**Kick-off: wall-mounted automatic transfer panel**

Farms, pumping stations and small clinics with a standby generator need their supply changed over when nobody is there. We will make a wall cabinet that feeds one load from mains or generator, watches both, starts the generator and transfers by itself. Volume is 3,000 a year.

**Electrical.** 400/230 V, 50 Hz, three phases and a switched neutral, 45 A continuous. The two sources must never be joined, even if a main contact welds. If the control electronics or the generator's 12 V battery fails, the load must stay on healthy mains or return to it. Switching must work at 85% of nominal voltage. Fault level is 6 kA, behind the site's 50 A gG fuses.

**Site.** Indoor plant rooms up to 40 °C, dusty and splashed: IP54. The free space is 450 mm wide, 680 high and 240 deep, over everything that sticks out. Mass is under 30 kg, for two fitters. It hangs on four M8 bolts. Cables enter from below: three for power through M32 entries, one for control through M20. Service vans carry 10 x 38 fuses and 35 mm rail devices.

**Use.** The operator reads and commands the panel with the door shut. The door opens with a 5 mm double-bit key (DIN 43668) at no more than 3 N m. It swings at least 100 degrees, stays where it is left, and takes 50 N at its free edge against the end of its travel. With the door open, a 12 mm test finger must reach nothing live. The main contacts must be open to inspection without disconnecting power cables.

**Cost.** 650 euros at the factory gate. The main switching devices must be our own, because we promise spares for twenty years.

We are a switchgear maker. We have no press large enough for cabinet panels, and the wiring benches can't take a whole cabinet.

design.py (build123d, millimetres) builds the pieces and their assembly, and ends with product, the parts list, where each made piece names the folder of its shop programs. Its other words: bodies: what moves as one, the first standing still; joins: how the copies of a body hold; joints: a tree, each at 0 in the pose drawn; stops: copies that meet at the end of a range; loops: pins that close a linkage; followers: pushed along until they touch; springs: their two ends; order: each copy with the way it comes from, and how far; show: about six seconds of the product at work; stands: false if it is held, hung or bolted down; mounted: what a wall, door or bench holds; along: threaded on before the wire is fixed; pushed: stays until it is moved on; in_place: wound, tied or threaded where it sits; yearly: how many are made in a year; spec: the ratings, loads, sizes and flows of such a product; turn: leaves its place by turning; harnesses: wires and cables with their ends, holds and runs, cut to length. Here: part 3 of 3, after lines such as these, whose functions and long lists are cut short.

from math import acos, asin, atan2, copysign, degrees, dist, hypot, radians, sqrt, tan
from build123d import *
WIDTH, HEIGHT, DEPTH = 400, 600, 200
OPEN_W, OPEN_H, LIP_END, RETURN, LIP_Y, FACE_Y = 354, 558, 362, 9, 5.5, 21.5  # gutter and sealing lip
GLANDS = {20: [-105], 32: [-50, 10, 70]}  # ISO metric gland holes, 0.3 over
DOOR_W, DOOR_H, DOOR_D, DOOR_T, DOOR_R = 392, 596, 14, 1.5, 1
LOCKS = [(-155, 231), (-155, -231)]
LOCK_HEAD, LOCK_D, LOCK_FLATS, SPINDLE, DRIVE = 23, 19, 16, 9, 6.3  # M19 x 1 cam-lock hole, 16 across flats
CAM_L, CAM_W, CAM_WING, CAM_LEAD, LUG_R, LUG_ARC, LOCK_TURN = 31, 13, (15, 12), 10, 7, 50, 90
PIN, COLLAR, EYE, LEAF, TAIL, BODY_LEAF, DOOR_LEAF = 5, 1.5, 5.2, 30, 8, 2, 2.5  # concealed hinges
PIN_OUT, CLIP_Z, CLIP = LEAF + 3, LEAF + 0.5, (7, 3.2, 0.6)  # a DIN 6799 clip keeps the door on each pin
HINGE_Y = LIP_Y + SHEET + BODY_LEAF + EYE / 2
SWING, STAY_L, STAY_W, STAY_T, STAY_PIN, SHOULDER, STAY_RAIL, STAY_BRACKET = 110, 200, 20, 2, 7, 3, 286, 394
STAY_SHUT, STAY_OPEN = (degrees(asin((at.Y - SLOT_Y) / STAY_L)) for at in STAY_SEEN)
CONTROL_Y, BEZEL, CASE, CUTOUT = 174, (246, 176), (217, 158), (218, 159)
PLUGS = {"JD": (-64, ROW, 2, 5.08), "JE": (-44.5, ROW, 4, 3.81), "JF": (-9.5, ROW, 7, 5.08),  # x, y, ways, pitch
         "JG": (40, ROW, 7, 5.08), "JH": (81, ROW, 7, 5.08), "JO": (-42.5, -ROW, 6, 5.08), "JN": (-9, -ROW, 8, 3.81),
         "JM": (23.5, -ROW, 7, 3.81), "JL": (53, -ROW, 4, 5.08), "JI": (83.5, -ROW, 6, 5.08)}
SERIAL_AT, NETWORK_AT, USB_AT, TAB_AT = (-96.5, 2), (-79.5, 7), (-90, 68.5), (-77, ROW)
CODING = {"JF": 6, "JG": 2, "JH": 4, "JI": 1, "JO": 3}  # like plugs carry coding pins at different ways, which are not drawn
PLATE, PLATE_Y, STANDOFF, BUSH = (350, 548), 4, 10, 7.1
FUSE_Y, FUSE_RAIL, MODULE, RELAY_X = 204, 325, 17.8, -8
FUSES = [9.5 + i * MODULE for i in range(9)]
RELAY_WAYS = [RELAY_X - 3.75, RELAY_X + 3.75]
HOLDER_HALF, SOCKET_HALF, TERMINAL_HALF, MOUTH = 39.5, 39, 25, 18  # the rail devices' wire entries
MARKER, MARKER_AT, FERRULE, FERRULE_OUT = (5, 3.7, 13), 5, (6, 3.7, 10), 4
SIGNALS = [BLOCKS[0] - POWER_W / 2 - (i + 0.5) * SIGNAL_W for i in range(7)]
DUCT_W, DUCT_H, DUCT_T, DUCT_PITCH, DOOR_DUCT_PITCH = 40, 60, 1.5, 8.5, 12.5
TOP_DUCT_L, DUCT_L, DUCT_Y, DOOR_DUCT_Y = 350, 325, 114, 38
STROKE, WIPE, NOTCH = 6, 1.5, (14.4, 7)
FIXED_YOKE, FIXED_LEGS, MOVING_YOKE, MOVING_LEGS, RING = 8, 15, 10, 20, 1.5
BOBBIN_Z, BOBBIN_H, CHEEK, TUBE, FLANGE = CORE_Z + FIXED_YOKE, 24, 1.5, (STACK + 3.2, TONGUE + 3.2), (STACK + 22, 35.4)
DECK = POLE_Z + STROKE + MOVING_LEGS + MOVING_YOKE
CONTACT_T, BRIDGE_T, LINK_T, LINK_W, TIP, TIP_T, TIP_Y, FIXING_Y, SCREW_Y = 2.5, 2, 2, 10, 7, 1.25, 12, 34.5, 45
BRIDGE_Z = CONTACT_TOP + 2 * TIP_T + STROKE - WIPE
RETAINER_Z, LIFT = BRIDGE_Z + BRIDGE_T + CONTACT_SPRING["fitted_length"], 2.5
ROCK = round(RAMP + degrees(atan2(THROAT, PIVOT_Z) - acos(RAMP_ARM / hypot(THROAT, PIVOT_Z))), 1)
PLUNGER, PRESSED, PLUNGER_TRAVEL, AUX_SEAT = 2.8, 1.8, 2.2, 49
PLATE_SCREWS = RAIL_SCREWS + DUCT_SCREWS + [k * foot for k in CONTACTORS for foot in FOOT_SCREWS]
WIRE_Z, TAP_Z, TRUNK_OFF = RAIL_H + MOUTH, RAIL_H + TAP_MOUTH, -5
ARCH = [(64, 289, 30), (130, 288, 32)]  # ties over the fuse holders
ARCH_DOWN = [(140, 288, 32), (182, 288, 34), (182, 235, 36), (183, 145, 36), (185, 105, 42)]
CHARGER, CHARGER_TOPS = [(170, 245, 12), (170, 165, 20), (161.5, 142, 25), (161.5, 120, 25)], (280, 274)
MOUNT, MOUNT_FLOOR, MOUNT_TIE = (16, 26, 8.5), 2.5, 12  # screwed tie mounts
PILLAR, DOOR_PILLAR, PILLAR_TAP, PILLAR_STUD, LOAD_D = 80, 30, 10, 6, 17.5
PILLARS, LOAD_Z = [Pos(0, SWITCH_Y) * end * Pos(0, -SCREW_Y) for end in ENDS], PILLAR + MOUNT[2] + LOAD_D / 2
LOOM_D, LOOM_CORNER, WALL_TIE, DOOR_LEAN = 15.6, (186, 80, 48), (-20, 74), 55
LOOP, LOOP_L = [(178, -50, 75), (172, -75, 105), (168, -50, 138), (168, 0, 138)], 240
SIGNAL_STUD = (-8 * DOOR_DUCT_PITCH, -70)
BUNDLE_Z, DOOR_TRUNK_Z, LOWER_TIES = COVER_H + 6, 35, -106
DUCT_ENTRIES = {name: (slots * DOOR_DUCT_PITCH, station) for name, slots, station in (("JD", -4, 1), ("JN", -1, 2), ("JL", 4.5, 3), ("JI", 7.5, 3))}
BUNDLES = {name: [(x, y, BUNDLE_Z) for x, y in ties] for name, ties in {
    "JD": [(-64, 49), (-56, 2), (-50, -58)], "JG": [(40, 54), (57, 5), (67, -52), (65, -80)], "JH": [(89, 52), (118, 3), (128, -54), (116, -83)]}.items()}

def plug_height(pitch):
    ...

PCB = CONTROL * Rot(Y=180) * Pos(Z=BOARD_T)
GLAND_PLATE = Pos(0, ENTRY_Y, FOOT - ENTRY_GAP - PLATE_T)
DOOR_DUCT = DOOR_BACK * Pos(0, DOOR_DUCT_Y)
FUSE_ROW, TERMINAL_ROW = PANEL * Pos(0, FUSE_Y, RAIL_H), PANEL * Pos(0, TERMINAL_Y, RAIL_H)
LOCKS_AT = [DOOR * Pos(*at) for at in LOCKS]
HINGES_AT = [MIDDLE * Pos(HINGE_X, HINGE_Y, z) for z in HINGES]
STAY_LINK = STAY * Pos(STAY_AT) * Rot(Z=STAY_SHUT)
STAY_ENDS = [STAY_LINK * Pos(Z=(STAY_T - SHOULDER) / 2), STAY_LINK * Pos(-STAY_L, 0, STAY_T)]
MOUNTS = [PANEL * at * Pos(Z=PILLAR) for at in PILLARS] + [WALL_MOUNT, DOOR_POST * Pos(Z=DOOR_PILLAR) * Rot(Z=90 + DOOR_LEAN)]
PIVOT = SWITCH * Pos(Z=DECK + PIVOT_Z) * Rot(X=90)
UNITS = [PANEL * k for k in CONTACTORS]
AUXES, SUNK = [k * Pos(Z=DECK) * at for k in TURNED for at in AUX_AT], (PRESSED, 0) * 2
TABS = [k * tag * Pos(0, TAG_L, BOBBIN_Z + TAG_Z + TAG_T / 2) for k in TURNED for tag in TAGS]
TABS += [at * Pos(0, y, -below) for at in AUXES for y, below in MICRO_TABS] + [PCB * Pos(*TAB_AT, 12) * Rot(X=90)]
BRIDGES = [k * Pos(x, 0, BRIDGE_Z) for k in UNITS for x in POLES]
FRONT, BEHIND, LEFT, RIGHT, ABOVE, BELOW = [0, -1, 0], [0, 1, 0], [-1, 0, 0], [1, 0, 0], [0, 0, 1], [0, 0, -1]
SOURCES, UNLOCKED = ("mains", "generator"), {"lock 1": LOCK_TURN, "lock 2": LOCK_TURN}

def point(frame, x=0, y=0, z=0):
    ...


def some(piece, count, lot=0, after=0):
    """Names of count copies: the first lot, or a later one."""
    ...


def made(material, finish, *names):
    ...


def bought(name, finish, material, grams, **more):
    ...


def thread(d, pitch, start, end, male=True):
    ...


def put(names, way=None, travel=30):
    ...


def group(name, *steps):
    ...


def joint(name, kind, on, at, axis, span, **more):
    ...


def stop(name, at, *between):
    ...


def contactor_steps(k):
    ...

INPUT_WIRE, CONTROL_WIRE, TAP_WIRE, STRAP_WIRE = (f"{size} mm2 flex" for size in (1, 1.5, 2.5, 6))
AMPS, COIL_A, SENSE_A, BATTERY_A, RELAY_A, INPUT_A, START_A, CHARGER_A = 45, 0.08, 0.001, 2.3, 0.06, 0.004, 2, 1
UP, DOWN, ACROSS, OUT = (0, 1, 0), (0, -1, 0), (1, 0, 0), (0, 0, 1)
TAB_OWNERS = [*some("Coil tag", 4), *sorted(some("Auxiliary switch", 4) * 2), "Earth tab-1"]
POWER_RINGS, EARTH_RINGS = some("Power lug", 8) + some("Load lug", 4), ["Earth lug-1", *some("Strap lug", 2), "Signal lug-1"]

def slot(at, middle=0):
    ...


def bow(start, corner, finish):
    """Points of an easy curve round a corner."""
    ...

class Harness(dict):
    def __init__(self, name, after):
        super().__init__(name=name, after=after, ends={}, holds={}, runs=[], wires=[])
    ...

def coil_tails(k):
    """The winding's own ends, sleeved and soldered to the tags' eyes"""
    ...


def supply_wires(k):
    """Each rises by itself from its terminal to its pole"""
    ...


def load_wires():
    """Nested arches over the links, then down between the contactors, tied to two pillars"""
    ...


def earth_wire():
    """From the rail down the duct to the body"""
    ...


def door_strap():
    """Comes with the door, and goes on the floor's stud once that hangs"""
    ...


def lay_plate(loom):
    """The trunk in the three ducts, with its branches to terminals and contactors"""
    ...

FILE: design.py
def lay_fuse_row(loom):
    """Each lower wire has a slot of the duct; the upper ones arch over the holders and come down on the right."""
    z, (first, second) = WIRE_Z, (loom.hold(f"arch {n}", at, ACROSS) for n, at in enumerate(ARCH, 1))
    below, above = (FUSE_Y + side * (HOLDER_HALF + MARKER_AT + MARKER[2] + 1) for side in (-1, 1))
    holders = ["Fuse holder-7", *some("Fuse holder", 6), "Double holder-1", "Double holder-1"]
    poles = [(f"F{n} lower", f"F{n} upper", copy, x, HOLDER_HALF) for n, (copy, x) in enumerate(zip(holders, FUSES), 1)]
    poles += [(f"K3 {coil}", f"K3 {contact}", "Relay socket-1", x, SOCKET_HALF) for coil, contact, x in zip(("A2", "A1"), (11, 14), RELAY_WAYS)]
    for (lower, upper, copy, x, half), station in zip(poles, (1, 3, 4, 4, 3, 3, 4, 4, 5, 2, 2)):
        charger, gap = x in FUSES[7:], slot(x - 2 * (x in RELAY_WAYS))
        for n, (name, side) in enumerate(((upper, 1), (lower, -1)), 1):
            drawn = {"drawn": f"Ferrule-{2 * FUSES[7:].index(x) + n}"} if charger else {}
            late = {"after": drawn["drawn"]} if charger and side > 0 else {}  # these two pass in front of a nut of the plate
            loom.end(name, copy, "ferrule", FUSE_ROW, (x, side * (half + FERRULE_OUT * charger), MOUTH), (0, side, 0), **drawn, **late)
        loom.run(lower, (x, below, z), (gap, DUCT_Y + DUCT_W / 2 + 1, z), (gap, DUCT_Y, z), f"top {station}")
        if charger:
            top = CHARGER_TOPS[FUSES[7:].index(x)]
            loom.run(upper, (x, top, z), (CHARGER[0][0], top, CHARGER[0][2]), "charger")
        else:
            tie, (tx, ty, tz) = (first, ARCH[0]) if x < FUSES[3] else (second, ARCH[1])
            reach = min(tx - 3, max(x + 25, 40))
            loom.run(upper, *bow((x, above, z), (x, ty, tz), (reach, ty, tz)), tie)
    loom.run(first, second, cover="ties")
    loom.run(second, *bow(*ARCH_DOWN[:3]), *ARCH_DOWN[3:], loom.hold("corner", LOOM_CORNER, (0, -2, 1)), cover="ties")
    loom.run(loom.hold("charger", CHARGER[0], DOWN), *CHARGER[1:], "right 3", cover="ties")
    loom.run("top 5", (LOOM_CORNER[0], DUCT_Y + TRUNK_OFF, z), "corner")


def lay_door(loom):
    """A wrapped loop hangs between mounts on the wall and in the door's duct, from which tied bundles rise to the plugs."""
    late, seat, top = {"after": "Receptacle-13"}, (0, MOUNT_TIE, MOUNT[2] + LOOM_D / 2), DOOR_DUCT_Y + DUCT_W / 2 - CONTROL_Y
    loom.run("corner", loom.hold("wall", seat, UP, MOUNTS[2], tie="Tie mount-3", after="Plate nut-1"), cover="spiral")
    loom.run("wall", *LOOP, loom.hold("door", seat, UP, MOUNTS[3], tie="Tie mount-4", **late), length=LOOP_L, cover="spiral")
    loom.trunk("Door duct-1", "door", DOOR_DUCT, (-75, -35, 30), 0, DOOR_TRUNK_Z)
    loom.run("door", "door 1", duct="Door duct-1")
    loom.run(loom.stud("signal stud", 3, **late), (SIGNAL_STUD[0], -28, 14), (SIGNAL_STUD[0], -8, 16), "door 1", frame=DOOR_DUCT)
    for name, (x, station) in DUCT_ENTRIES.items():
        slit, middle = (x, top + 4, DOOR_TRUNK_Z), (x, top - DUCT_W / 2, DOOR_TRUNK_Z)
        if name == "JD":
            way = loom.hold("JD tie", BUNDLES[name][0], DOWN, PCB), *BUNDLES[name][1:], slit, middle
        elif name == "JN":
            way = name, (*PLUGS[name][:2], BUNDLE_Z), slit, middle
        else:
            way = loom.hold(f"{name} tie", (x, LOWER_TIES, DOOR_TRUNK_Z), DOWN, PCB), middle
        loom.run(*way, f"door {station}", frame=PCB, cover="ties")
    loom.run(loom.tab("JC", 12, **late), (*TAB_AT, BUNDLE_Z), "JD tie", frame=PCB)
    for name, ref, copy in (("JD", "J1", "Supply plug-1"), ("JG", "J3", "Measuring plug-2"), ("JH", "J4", "Measuring plug-3"),
                            ("JN", "J7", "Input plug-1"), ("JL", "J9", "Start plug-1"), ("JI", "J10", "Six-way plug-2")):
        x, y, ways, pitch = PLUGS[name]
        keyed = {"keyed": f"coding pin at way {CODING[name]}"} if name in CODING else {}
        loom.end(name, "Board-1", f"pluggable {pitch} {ways}", PCB, (x, y, plug_height(pitch)), OUT, ref=ref, drawn=copy, row=LEFT, **keyed, **late)
    for name in ("JD", "JL", "JI"):
        loom.run(name, (*PLUGS[name][:2], BUNDLE_Z), f"{name} tie", frame=PCB)
    for name, lower in (("JG", "JL"), ("JH", "JI")):
        loom.run(name, (*PLUGS[name][:2], BUNDLE_Z), *BUNDLES[name], f"{lower} tie", frame=PCB, cover="ties")

def control_loom():
    loom = Harness("control", "Receptacle-1")
    for lay in (lay_plate, lay_fuse_row, lay_door):
        lay(loom)
    # coil: L1, controller relay (mains on its break contact, generator on its make contact), the other contactor's open switch, A1, A2, neutral
    for k, (source, plug, fuses, common, output) in enumerate((("mains", "JH", (5, 6, 7), 6, 5), ("generator", "JG", (2, 3, 4), 3, 1))):
        own, other = f"K{k + 1}", f"K{2 - k}"
        for phase, n in enumerate(fuses, 1):
            amps, relay = (COIL_A, [f"JI.{common}"]) if phase == 1 else (SENSE_A, [])
            loom.wire(f"{source} L{phase}", TAP_WIRE, amps, f"X2 {source} L{phase} tap", f"F{n} lower")
            loom.wire(f"{source} fused L{phase}", CONTROL_WIRE, amps, f"F{n} upper", *relay, f"{plug}.{1 + 2 * phase}")
        loom.wire(f"{source} N", CONTROL_WIRE, COIL_A, f"{own} A2", f"X2 {source} N tap", f"{plug}.1")
        loom.wire(f"{own} call", CONTROL_WIRE, COIL_A, f"JI.{output}", f"{other} 21")
        loom.wire(f"{own} coil", CONTROL_WIRE, COIL_A, f"{other} 22", f"{own} A1")
        loom.wire(f"{own} closed", INPUT_WIRE, INPUT_A, f"{own} 14", f"JN.{7 + k}")
    loom.wire("battery +12V", TAP_WIRE, BATTERY_A, "X1 1", "F1 lower")
    loom.wire("+12V", CONTROL_WIRE, BATTERY_A, "F1 upper", "JD.2", "JL.2")
    loom.wire("0V", CONTROL_WIRE, BATTERY_A, "X1 2", "JD.1")
    loom.wire("0V", CONTROL_WIRE, RELAY_A, "X1 2", "K1 13")
    loom.wire("0V", INPUT_WIRE, RELAY_A, "K1 13", "K2 13", "K3 A2")
    loom.wire("generator fault", INPUT_WIRE, INPUT_A, "X1 3", "JN.2")
    loom.wire("K3 coil", CONTROL_WIRE, RELAY_A, "JL.3", "K3 A1")
    loom.wire("start common", CONTROL_WIRE, START_A, "K3 11", "X1 4")
    loom.wire("start", CONTROL_WIRE, START_A, "K3 14", "X1 5")
    for n, pole in enumerate(("L3", "N")):  # fused feed of the generator's battery charger
        loom.wire(f"load {pole}", TAP_WIRE, CHARGER_A, f"X2 load {pole} tap", f"F{8 + n} upper")
        loom.wire(f"charger {pole}", TAP_WIRE, CHARGER_A, f"F{8 + n} lower", f"X1 {6 + n}")
    loom.wire("PE", CONTROL_WIRE, 0, "signal stud", "JC")
    return loom


MARKERS, LATE_MARKERS = some("Wire marker", 22), ["Wire marker-15", "Wire marker-17"]
BUSHES, PLATE_DUCTS = some("Plate bush", len(PLATE_SCREWS + PILLARS)), ["Top duct-1", "Side duct-1", "Hinge duct-1"]
KEYS = some("Round key", 10) + some("Square key", 2)
LINKS = [f"Link {pole}" for pole in ("N", "L3", "L2", "L1")]
DRAWERS = some("Light drawer", 6) + ["Dark drawer-1"]
TERMINALS = some("Power terminal", 12) + some("Earth terminal", 3) + some("Control terminal", len(SIGNALS)) + some("End stop", 2)
CONNECTORS = [f"{name}-1" for name in ("Supply plug", "Output plug", "Input plug", "Analogue plug", "Start plug", "Serial socket",
                                       "Network socket", "USB socket", "Earth tab")] + some("Measuring plug", 3) + some("Six-way plug", 2)
GREY, GREEN, PVC = "#cbccc8 paint", "#5fae5c plastic", "#9b9c98 plastic"
HOLDER, DOUBLE = "modular fuse holder 10x38 with 2 A gG link (4 A for the 12 V supply)", "two-pole modular fuse holder 10x38 with 2 A gG links"
RELAY, AUX = "relay module 12 V 0.6 W with socket and diode", "microswitch DIN 41635 A, 1 NO, 250 V 6 A, 0.5 N"

product = {
    "name": "Wall-mounted automatic transfer panel",
    "yearly": 3000,
    "pieces": {
        **made("steel DC01", GREY, "Shell", "Roof", "Floor", "Door", "Stay rail", "Stay bracket"),
        **made("structural steel S355", GREY, "Body leaf", "Door leaf"),
        **made("structural steel S355", "zinc steel", "Cam"),
        **made("steel DC01", "zinc steel", "Stay", "Clamp"),
        **made("steel DC01", "nickel", "Splitter"),
        **made("galvanised steel DX51D", "zinc steel", "Mounting plate", "Gland plate"),
        **made("cold-heading steel C10C", "zinc steel", "Hinge pin"),
        **made("zinc", "chrome", "Lock housing", "Lock insert"),
        **made("aluminium 5052-H32", "#e3bb0c paint", "Sign"),
        # soft polyurethane (14 kPa at 25%) on the door, closed-cell EPDM sponge for the others
        **made("foam", "black rubber", "Door gasket", "Gland gasket", "Bezel gasket", "Cushion"),
        **made("PC-ABS V0", "black plastic", "Bezel", "Rear cover"),
        **made("silicone", "#dededc plastic", "Round key"),
        **made("silicone", "#c0281e plastic", "Square key"),
        **made("PET", "#232323 plastic", "Overlay"),
        **made("PC", "clear", "Pane"),
        **made("FR4", "green plastic", "Board"),
        **made("PA6-GF30 V0", "dark grey plastic", "Contactor base", "Carrier", "Bobbin", "Interlock frame"),
        **made("PA6-GF30 V0", "light grey plastic", "Contact housing", "Arc cover"),
        **made("PA6-GF30 V0", "orange plastic", "Retainer", "Rocker"),
        **made("electrical steel M400-50A", "steel", "Fixed core", "Moving core"),
        **made("copper winding", "copper", "Coil"),
        **made("copper ETP", "copper", "Shading ring"),
        **made("copper ETP", "silver", "Fixed contact", "Bridge"),
        # black epoxy insulation with tinned ends
        **made("copper ETP", "black paint", *LINKS),
        **made("silver contact AgSnO2", "silver", "Contact tip"),
        **made("brass C260", "tin", "Coil tag"),
        **made("spring steel", "steel", "Return spring", "Contact spring"),
        **{name: {"bought": size} for name, size in {
            "Plate bush": "STANDOFF M4x6", "Duct nut": "ISO4032 M4", "Terminal nut": "ISO4032 M5",
            "Earth nut": "ISO4032 M6", "Plate nut": "ISO4032 M8", "Hinge clip": "DIN6799 3.2", "Switch screw": "TAPPING 2.9x16",
            "O-ring": "ORING 9x1.5", "Board screw": "TAPPING 2.9x8", "Contactor screw": "TAPPING 2.9x9.5", "Clamp screw": "TAPPING 3.5x19"}.items()},
        "Rivet": {"bought": "RIVET 2x2.3", "finish": "blackened steel"},
        "Plate stud": bought("collared weld stud M8x24", "steel", "steel", 17, threads=thread(8, 1.25, STANDOFF, 24)),
        "Earth stud": bought("weld stud ISO 13918 M6x16", "copper", "steel", 4, threads=thread(6, 1, 1, 16)),
        "Duct stud": bought("weld stud ISO 13918 M4x10", "copper", "steel", 1, threads=thread(4, 0.7, 0.8, 10)),
        "Clinch nut": bought("blind self-clinching nut M4", "zinc steel", "steel", 1.6, threads=thread(4, 0.7, -0.9, 6.2, False)),
        "Gland screw": bought("pan head screw M4x10 with captive toothed washer", "zinc steel", "steel", 2, threads=thread(4, 0.7, 0, -10)),
        "Plate screw": bought("pan head screw M4x8 with captive toothed washer", "zinc steel", "steel", 2, threads=thread(4, 0.7, 0, -8)),
        "Stay screw": bought("shoulder screw DIN 923 M5, shoulder 3 long, with locking patch", "zinc steel", "steel", 4, threads=thread(5, 0.8, 0, -7)),
        "Stay nut": bought("weld nut DIN 929 M5", "zinc steel", "steel", 1.7, threads=thread(5, 0.8, 0, 4, False)),
        "Stay washer": bought("wave washer 7.2x12, 1.8 high when free", "steel", "spring steel", 0.3, flexible=True),
        "Gland spacer": bought("spacer 4.3x8x2", "zinc steel", "steel", 0.6),
        "Earth washer": bought("serrated contact washer M6", "zinc steel", "spring steel", 1),
        "Plate washer": bought("serrated contact washer M8", "zinc steel", "spring steel", 2),
        "Lock seal": bought("flat seal 19x23x1", "black rubber", "rubber EPDM", 0.2),
        "Lock nut": bought("lock nut M19x1 with earthing teeth", "zinc steel", "steel", 7, threads=thread(LOCK_D, 1, 0, 4, False)),
        "Wave washer": bought("wave washer 9.2x13, 1.2 high when free", "steel", "spring steel", 0.2, flexible=True),
        "Cam screw": bought("serrated flange screw M4x8", "zinc steel", "steel", 2, threads=thread(4, 0.7, 0, -8)),
        "Terminal screw": bought("terminal screw M5x12 with captive conical washer", "zinc steel", "steel", 4, threads=thread(5, 0.8, 0, -12)),
        "Core pin": bought("spring pin ISO 8752 3x26", "blackened steel", "spring steel", 0.8),
        "Rocker pin": bought("coiled spring pin ISO 8750 3x14", "blackened steel", "spring steel", 0.5),
        # on the wall, M8 bolts with sealing washers take the place of these plugs
        "Wall cap": bought("sealing plug 8.5", PVC, "TPE", 0.5),
        # the installer's cables, and the cleats that relieve them under the cabinet, are left out
        "Power gland": bought("membrane cable gland M32", PVC, "TPE", 5),
        "Control gland": bought("membrane cable gland M20", PVC, "TPE", 3),
        "Wire marker": bought("cable marker sleeve, 13 long", "#e6e4dc plastic", "PVC", 0.2),
        "Ferrule": bought("insulated wire-end ferrule DIN 46228-4", "#e0d21c plastic", "copper", 0.4),
        "Tie mount": bought("screw-fixed cable tie mount 26x16, M4", "#e6e4dc plastic", "PA6", 2),
        "Mount stud": bought("weld stud ISO 13918 M4x8", "copper", "steel", 0.8, threads=thread(4, 0.7, 0.8, 8)),
        "Mount screw": bought("pan head screw M4x8 with captive toothed washer", "zinc steel", "steel", 2, threads=thread(4, 0.7, 0, -8)),
        "Plate pillar": bought(f"hexagon spacer M4x{PILLAR}, male-female", "zinc steel", "steel", 34,
                               threads=thread(4, 0.7, 0, -PILLAR_STUD) + thread(4, 0.7, PILLAR, PILLAR - PILLAR_TAP, False)),
        "Door pillar": bought(f"hexagon spacer M4x{DOOR_PILLAR}, female-female", "zinc steel", "steel", 11,
                              threads=thread(4, 0.7, 0, PILLAR_TAP, False) + thread(4, 0.7, DOOR_PILLAR, DOOR_PILLAR - PILLAR_TAP, False)),
        "Earth lug": bought("ring cable lug 10 mm2 M6", "tin", "copper", 4),
        "Strap lug": bought("ring cable lug 6 mm2 M6", "tin", "copper", 3),
        "Signal lug": bought("ring cable lug 1.5 mm2 M6", "tin", "copper", 2),
        # these two wear shrink sleeves on their barrels
        "Power lug": bought("ring cable lug 10 mm2 M5", "tin", "copper", 4),
        "Load lug": bought("narrow-palm ring cable lug 16 mm2 M5", "tin", "copper", 5),
        "Fuse rail": bought("DIN rail EN 60715 35x7.5, 325 long", "zinc steel", "steel", 105),
        "Terminal rail": bought("DIN rail EN 60715 35x7.5, 250 long", "zinc steel", "steel", 80),
        "Top duct": bought("slotted wiring duct 40x60, fine pitch, 350 long", PVC, "PVC", 85),
        "Top lid": bought("wiring duct lid 40, 350 long", PVC, "PVC", 37),
        "Side duct": bought("slotted wiring duct 40x60, fine pitch", PVC, "PVC", 80),
        "Hinge duct": bought("slotted wiring duct 40x60, fine pitch, 325 long", PVC, "PVC", 80),  # the same duct, with other fingers broken out
        "Door duct": bought("slotted wiring duct 40x60", PVC, "PVC", 90),
        "Duct lid": bought("wiring duct lid 40", PVC, "PVC", 35),
        "Fuse holder": bought(HOLDER, "#dcd9d0 plastic", "PA6 V0", 45),
        "Light drawer": bought(HOLDER, "#dcd9d0 plastic", "PA6 V0", 15),
        "Dark drawer": bought(HOLDER, "#45474d plastic", "PA6 V0", 15),
        "Double holder": bought(DOUBLE, "#dcd9d0 plastic", "PA6 V0", 90),
        "Double drawer": bought(DOUBLE, "#45474d plastic", "PA6 V0", 30),
        "Relay socket": bought(RELAY, "#2f6fc0 plastic", "PA6 V0", 40),
        "Start relay": bought(RELAY, "#aebfd0 plastic", "PC", 20),
        "Suppressor": bought(RELAY, "#dcd9d0 plastic", "PA6 V0", 4),
        "Power terminal": bought("rail terminal block 16 mm2 76 A with 4 mm2 pick-off terminal", PVC, "PA6 V0", 35),
        "Earth terminal": bought("rail earth terminal block 16 mm2", "#7fb23a plastic", "PA6 V0", 45),
        "Control terminal": bought("rail terminal block 2.5 mm2", PVC, "PA6 V0", 8),
        "End stop": bought("rail end clip", "dark grey plastic", "PA6 V0", 10),
        "Receptacle": bought("fully insulated quick-connect terminal 6.3x0.8, 1 to 2.5 mm2", "#e6e4dc plastic", "PA6 V0", 1),
        "Auxiliary switch": bought(AUX, "light grey plastic", "PBT-GF30 V0", 6),
        "Auxiliary plunger": bought(AUX, "black plastic", "PA6 V0", 0.2),
        "Dome": bought("snap dome switch 8.4 mm, 2.8 N", "stainless steel", "stainless spring steel 301", 0.05, flexible=True),
        "Light pipe": bought("flanged light pipe 3 mm", "#c8c8c4 plastic", "PC", 0.1),
        "Display": bought("LCD module 128x64 3.3 V 0.2 W", "#8d8b45 plastic", "glass", 45),
        **{name: bought(f"pluggable terminal block, {PLUGS[ref][2]} ways at {PLUGS[ref][3]}, with header", GREEN, "PA6 V0", 2 * PLUGS[ref][2])
           for name, ref in (("Supply plug", "JD"), ("Output plug", "JE"), ("Measuring plug", "JG"), ("Six-way plug", "JI"),
                             ("Input plug", "JN"), ("Analogue plug", "JM"), ("Start plug", "JL"))},
        "Serial socket": bought("D-sub 9 connector, upright", "nickel", "steel", 8),
        "Network socket": bought("RJ45 socket with magnetics, upright", "nickel", "brass", 6),
        "USB socket": bought("USB-B socket, upright", "nickel", "brass", 4),
        "Earth tab": bought("board tab terminal 6.3x0.8", "tin", "brass", 1),
    },
    "bodies": {
        "frame": [],
        "stay": ["Stay-1", "Stay screw-2", "Stay washer-1", "Stay nut-2"],
        "door": ["Door-1", "Stay rail-1", "Door gasket-1", "Sign-1", "Door duct-1", "Duct lid-3", "Duct nut-1", "Door pillar-1", "Tie mount-4", "Mount screw-3",
                 "Bezel-1", "Bezel gasket-1", "Overlay-1", "Display-1", "Board-1", "Rear cover-1", *CONNECTORS, *EARTH_RINGS[2:],
                 *[c for p in ("Earth stud", "Earth washer", "Earth nut") for c in some(p, 2, 1)],
                 "Pane-1", "Receptacle-13", *KEYS, *some("Light pipe", 8), *some("Rivet", 3), *some("Dome", 12),
                 *some("Board screw", 8), *some("Clamp", 4), *some("Clamp screw", 4),
                 *[c for p in ("Door leaf", "Lock seal", "Lock housing", "Lock nut", "O-ring", "Duct stud") for c in some(p, 2)]],
        **{f"lock {n}": [f"{p}-{n}" for p in ("Lock insert", "Wave washer", "Cam", "Cam screw")] for n in (1, 2)},
        **{name: [f"{p}-{k + 1}" for p in ("Carrier", "Moving core", "Core pin", "Retainer")] + some("Contactor screw", 2, 5 * k + 3)
           for k, name in enumerate(SOURCES)},
        **{f"bridges {k + 1}": some("Bridge", 4, k) + some("Contact tip", 8, k + 2) for k in (0, 1)},
        **{f"auxiliary {n}": [f"Auxiliary plunger-{n}"] for n in (1, 2, 3, 4)},
        "interlock": ["Rocker-1"],
    },
    "joins": [
        # TIG with filler, which closes the corner gaps, ground flush; studs by capacitor discharge
        *[[c, "Shell-1", "weld"] for c in ["Roof-1", "Floor-1", "Mount stud-1", *some("Body leaf", 2), *some("Plate stud", 4)]],
        *[[c, "Door-1", "weld"] for c in [*some("Earth stud", 2, 1), "Stay rail-1", *some("Door leaf", 2), *some("Duct stud", 2)]],
        *[[c, "Floor-1", "weld"] for c in ["Stay bracket-1", *some("Earth stud", 2)]], ["Stay bracket-1", "Shell-1", "weld"],
        ["Stay nut-1", "Stay bracket-1", "weld"], ["Stay nut-2", "Stay-1", "weld"],
        # nuts and bushes are self-clinching: the sheet flows into a groove that is not drawn
        *[[c, "Floor-1", "press"] for c in some("Clinch nut", 8)],
        *[[c, "Mounting plate-1", "press"] for c in BUSHES],
        *[[c, "Shell-1", "snap"] for c in some("Wall cap", 4)],
        *[[c, "Gland plate-1", "snap"] for c in ["Control gland-1", *some("Power gland", 3)]],
        ["Door gasket-1", "Door-1", "glue"], ["Overlay-1", "Bezel-1", "glue"], ["Pane-1", "Bezel-1", "glue"], ["Rear cover-1", "Bezel-1", "snap"],
        ["Bezel gasket-1", "Bezel-1", "glue"], ["Gland gasket-1", "Gland plate-1", "glue"],  # self-adhesive
        *[[c, "Overlay-1", "glue"] for c in some("Light pipe", 8)],
        ["Display-1", "Board-1", "glue"],  # double-sided tape over its whole back
        # only the headers of the plugs are soldered, and adhesive film holds the domes on their pads
        *[[c, "Board-1", "solder"] for c in ["Display-1", *CONNECTORS, *some("Dome", 12)]],
        *[[lid, duct, "snap"] for lid, duct in zip(["Top lid-1", *some("Duct lid", 3)], [*PLATE_DUCTS, "Door duct-1"])],
        *[[c, "Fuse rail-1", "snap"] for c in ["Relay socket-1", "Double holder-1", *some("Fuse holder", 7)]],
        *[[c, "Terminal rail-1", "snap"] for c in TERMINALS],
        *[[f"{a}-{n}", f"{b}-{n}", how] for n in (1, 2) for a, b, how in (
            # the hinge pin's knurl and the spring pins' oversize are not drawn; varnish bonds the coil
            ("Hinge pin", "Body leaf", "press"), ("Core pin", "Moving core", "press"), ("Coil", "Bobbin", "glue"),
            ("Cushion", "Contactor base", "glue"))],
        ["Rocker pin-1", "Interlock frame-1", "press"],
        *[[c, f"Arc cover-{lot % 2 + 1}", "press"] for lot in range(4) for c in some("Splitter", 8, lot)],
        *[[c, tab, "press"] for c, tab in zip(some("Receptacle", len(TABS)), TAB_OWNERS)],
        *[[f"Shading ring-{i + 1}", f"Fixed core-{i // 2 + 1}", "glue"] for i in range(4)],  # bedded in heat-cured epoxy
        # the tips are induction brazed on their fine-silver backs
        *[[f"Contact tip-{i + 1}", f"Fixed contact-{i + 1}", "solder"] for i in range(16)],
        *[[f"Contact tip-{i + 17}", f"Bridge-{i // 2 + 1}", "solder"] for i in range(16)],
    ],
    "joints": [
        joint("door", "hinge", "frame", point(HINGES_AT[0]), ABOVE, [0, SWING], after=UNLOCKED, holds_by=["Stay washer-1", "Stay rail-1"]),
        joint("stay", "hinge", "frame", point(STAY_LINK), ABOVE, [0, SWING + STAY_OPEN - STAY_SHUT], after=UNLOCKED),
        *[joint(f"lock {n}", "hinge", "door", point(at), FRONT, [0, LOCK_TURN], holds_by=[f"O-ring-{n}", f"Lock insert-{n}"]) for n, at in enumerate(LOCKS_AT, 1)],
        # driven by the coil: 11 N open and 45 N as the contacts touch, at 85% of 230 V
        *[joint(name, "slide", "frame", point(at, z=DECK), BEHIND, [0, STROKE]) for name, at in zip(SOURCES, UNITS)],
        *[joint(f"bridges {k + 1}", "slide", SOURCES[k], point(at, z=BRIDGE_Z), FRONT, [0, LIFT]) for k, at in enumerate(UNITS)],
        *[joint(f"auxiliary {i + 1}", "slide", "frame", point(at), (FRONT, BEHIND)[i % 2], [-SUNK[i], PLUNGER_TRAVEL - SUNK[i]]) for i, at in enumerate(AUXES)],
        joint("interlock", "hinge", "frame", point(PIVOT), ABOVE, [-ROCK, ROCK]),
    ],
    "loops": [{"between": ["door", "stay"], "type": "slot", "at": point(STAY_ENDS[1], z=SHOULDER / 2), "axis": ABOVE, "along": RIGHT}],
    "stops": [
        stop("door", 0, "Door gasket-1", "Shell-1"), stop("door", SWING, "Stay rail-1", "Stay screw-2"),
        *[stop(f"lock {n}", at, f"Cam-{n}", f"Lock housing-{n}") for n in (1, 2) for at in (0, LOCK_TURN)],
        *[stop(name, at, f"Moving core-{n}", f"{other}-{n}") for n, name in enumerate(SOURCES, 1) for at, other in ((0, "Contact housing"), (STROKE, "Fixed core"))],
        *[stop(f"bridges {n}", at, f"Bridge-{4 * n}", f"{other}-{n}") for n in (1, 2) for at, other in ((0, "Carrier"), (LIFT, "Retainer"))],
        *[stop(f"auxiliary {n}", at - sunk, f"Auxiliary plunger-{n}", f"Auxiliary switch-{n}") for n, sunk in enumerate(SUNK, 1) for at in (0, PLUNGER_TRAVEL)],
        stop("interlock", ROCK, "Rocker-1", "Carrier-1"), stop("interlock", -ROCK, "Rocker-1", "Carrier-2"),
    ],
    "followers": [
        *[{"joint": f"bridges {n}", "between": [f"Contact tip-{8 * n + 16}", f"Contact tip-{8 * n}"], "toward": -1} for n in (1, 2)],
        *[{"joint": f"auxiliary {n}", "between": [f"Auxiliary plunger-{n}", f"Carrier-{(n + 1) // 2}"], "toward": -1} for n in (1, 2, 3, 4)],
        {"joint": "interlock", "between": ["Rocker-1", "Carrier-1", "Carrier-2"], "pushed": True},
    ],
    "springs": [
        *[{"copy": f"Return spring-{k + 1}", "from": ["frame", point(at, z=BOBBIN_Z + BOBBIN_H)], "to": [SOURCES[k], point(at, z=DECK - MOVING_YOKE)]}
          for k, at in enumerate(UNITS)],
        *[{"copy": f"Contact spring-{i + 1}", "from": [f"bridges {i // 4 + 1}", point(at, z=BRIDGE_T)], "to": [SOURCES[i // 4], point(at, z=RETAINER_Z - BRIDGE_Z)]}
          for i, at in enumerate(BRIDGES)],
    ],
    "harnesses": [coil_tails(0), coil_tails(1), supply_wires(0), supply_wires(1), load_wires(), control_loom(), earth_wire(), door_strap()],
    "order": [
        put("Shell-1"), put(some("Plate stud", 4), FRONT, 200), put("Mount stud-1", LEFT), put(some("Body leaf", 2), RIGHT), put("Roof-1", ABOVE),
        group("bracket", put("Stay bracket-1"), put("Stay nut-1", BELOW)), group("stay", put("Stay-1"), put("Stay nut-2", BELOW)),
        group("floor", put("Floor-1"), put([*some("Earth stud", 2), "@bracket", *some("Clinch nut", 8)], ABOVE)), put("@floor", BELOW),
        put(some("Hinge pin", 2), ABOVE, LEAF + 4), put(some("Wall cap", 4), BEHIND),
        *[{"put": [c], "path": [[-40, 0, 0], [0, -DEPTH, 0]]} for c in ("Tie mount-3", "Duct nut-2")],
        *contactor_steps(0), *contactor_steps(1),
        group("interlock", put("Interlock frame-1"), put("Rocker-1", FRONT), put("Rocker pin-1", ABOVE)),
        group("switch", put("@mains contactor"), put("@interlock", RIGHT), put("@generator contactor", RIGHT)),
        group("panel", put("Mounting plate-1"), put(BUSHES, FRONT),
              put(["Fuse rail-1", "Terminal rail-1", *PLATE_DUCTS], FRONT), put("@switch", FRONT, 70),
              put(some("Plate screw", len(PLATE_SCREWS)), FRONT, 110), put([f"{link}-1" for link in LINKS], ABOVE, 22),
              *[put(some(p, 2), FRONT, 110) for p in ("Plate pillar", "Tie mount", "Mount screw")],
              *[put(list(unit), FRONT, 80) for unit in zip(some("Fuse holder", 7), DRAWERS)], put(["Double holder-1", "Double drawer-1"], FRONT, 80),
              put(["Relay socket-1", "Start relay-1", "Suppressor-1"], FRONT, 80), *[put(c, FRONT, 60) for c in TERMINALS],
              # rail devices are hooked on and swung in
              put(some("Power lug", 8), BELOW), put(some("Load lug", 4), ABOVE), put(some("Terminal screw", 16), FRONT, 40),
              *[{"put": some("Receptacle", 2, k), "path": [[12 * side, 0, 0], [0, 0, -45 * side], [0, -110, 0]]} for k, side in enumerate((-1, 1))],
              *[{"put": some("Receptacle", 4, k + 1), "path": [[0, 0, 20 * side], [0, -90, 0]]} for k, side in enumerate((-1, 1))],
              put(some("Ferrule", 4)[1::2], BELOW, 10), {"put": [c for c in MARKERS if c not in LATE_MARKERS], "in_place": "threaded"}),
        put("@panel", FRONT, 200), put(some("Plate washer", 4), FRONT, 200), put(some("Plate nut", 4), FRONT, 200),
        {"put": some("Ferrule", 4)[::2], "path": [[0, 0, 10], [0, -DEPTH, 0]]}, {"put": LATE_MARKERS, "in_place": "threaded"},
        *[{"put": [c], "path": [[0, 0, 40], [0, -90, 0]]} for c in ("Earth lug-1", "Earth washer-1", "Earth nut-1")],
        put(["Top lid-1", *some("Duct lid", 2)], FRONT, 200),
        group("board", put("Board-1"), put(["Display-1", *some("Dome", 12)], FRONT), put(CONNECTORS, BEHIND)),
        group("controller", put("Bezel-1"), put(["Pane-1", *some("Light pipe", 8)], FRONT), put("Overlay-1", FRONT), put(KEYS, BEHIND),
              put("@board", BEHIND), put(some("Board screw", 8), BEHIND), put("Rear cover-1", BEHIND), put("Bezel gasket-1", BEHIND, 40)),
        group("door", put("Door-1"), put([*some("Earth stud", 2, 1), "Stay rail-1", *some("Door leaf", 2), *some("Duct stud", 2)], BEHIND), put("Door gasket-1", BEHIND),
              put("@stay", BELOW, 10), put("Stay washer-1", ABOVE, 12), put("Stay screw-2", ABOVE, 12), put("Sign-1", FRONT), put(some("Rivet", 3), FRONT),
              *[put(some(p, 2), FRONT) for p in ("Lock seal", "Lock housing", "O-ring", "Lock insert")],
              *[put(some(p, 2), BEHIND) for p in ("Lock nut", "Wave washer")],
              put("@controller", FRONT, 50), put(some("Clamp", 4), BEHIND, 40), put(some("Clamp screw", 4), BEHIND, 40),
              put("Door duct-1", BEHIND), *[put(c, BEHIND, 70) for c in ("Duct nut-1", "Door pillar-1", "Tie mount-4", "Mount screw-3")],
              # the loom is laid and plugged while the door stands open beside its hinges
              *[put(c, BEHIND) for c in (EARTH_RINGS[2:], some("Earth washer", 2, 1), some("Earth nut", 2, 1), "Receptacle-13", "Duct lid-3")]),
        {"put": ["@door"], "turn": {"at": point(HINGES_AT[0]), "axis": ABOVE, "angle": 90}, "path": [[0, 0, PIN_OUT + 1], [40, 0, 0]]},
        {"put": some("Hinge clip", 2), "path": [[0, (DOOR_D + FACE_Y) / 2 - HINGE_Y, 0], [30, 0, 0]]},
        {"put": ["Stay screw-1"], "path": [[0, 0, 12], [0, 90, 0], [0, 0, -60]]},
        *[{"put": [c], "path": [[0, 0, 20], [0, 60, 0], [0, 0, -60]]} for c in ("Strap lug-1", "Earth washer-2", "Earth nut-2")],
        *[{"put": [f"{p}-{n}"], "path": [[0, 82, 0], [0, 0, -240 - z], [60, 0, 0], [0, 0, -80]]}
          for n, (_, z) in enumerate(LOCKS, 1) for p in ("Cam", "Cam screw")],
        group("gland plate", put("Gland plate-1"), put("Gland gasket-1", ABOVE), put(some("Gland spacer", 8), ABOVE)), put("@gland plate", BELOW),
        put(["Control gland-1", *some("Power gland", 3), *some("Gland screw", 8)], BELOW),
    ],
    "show": [
        {"light": True, "seconds": 0.3}, {"move": UNLOCKED, "seconds": 0.7}, {"move": {"door": SWING}, "seconds": 1.6},
        *[{"move": move, "seconds": 1.2, "steady": True} for move in ({"mains": STROKE}, {"mains": 0}, {"generator": STROKE})],
    ],
    "stands": False,
    "mounted": ["Shell-1"],
    "spec": {"volts": 400, "amps": AMPS, "hz": 50, "ka": 6, "watts_lost": 35, "cooling": "AN", "ip": "IP54", "size": [WIDTH, None, HEIGHT],
             "mates": [["Fuse rail-1", "DIN rail"], ["Terminal rail-1", "DIN rail"], ["Fuse holder-1", "DIN foot"], ["Power terminal-1", "DIN foot"],
                       *[["Gland plate-1", f"gland hole M{size}", point(GLAND_PLATE, xs[0]), BELOW] for size, xs in GLANDS.items()],
                       ["Earth stud-1", "stud M6"], ["Earth lug-1", "lug M6"]]},
}
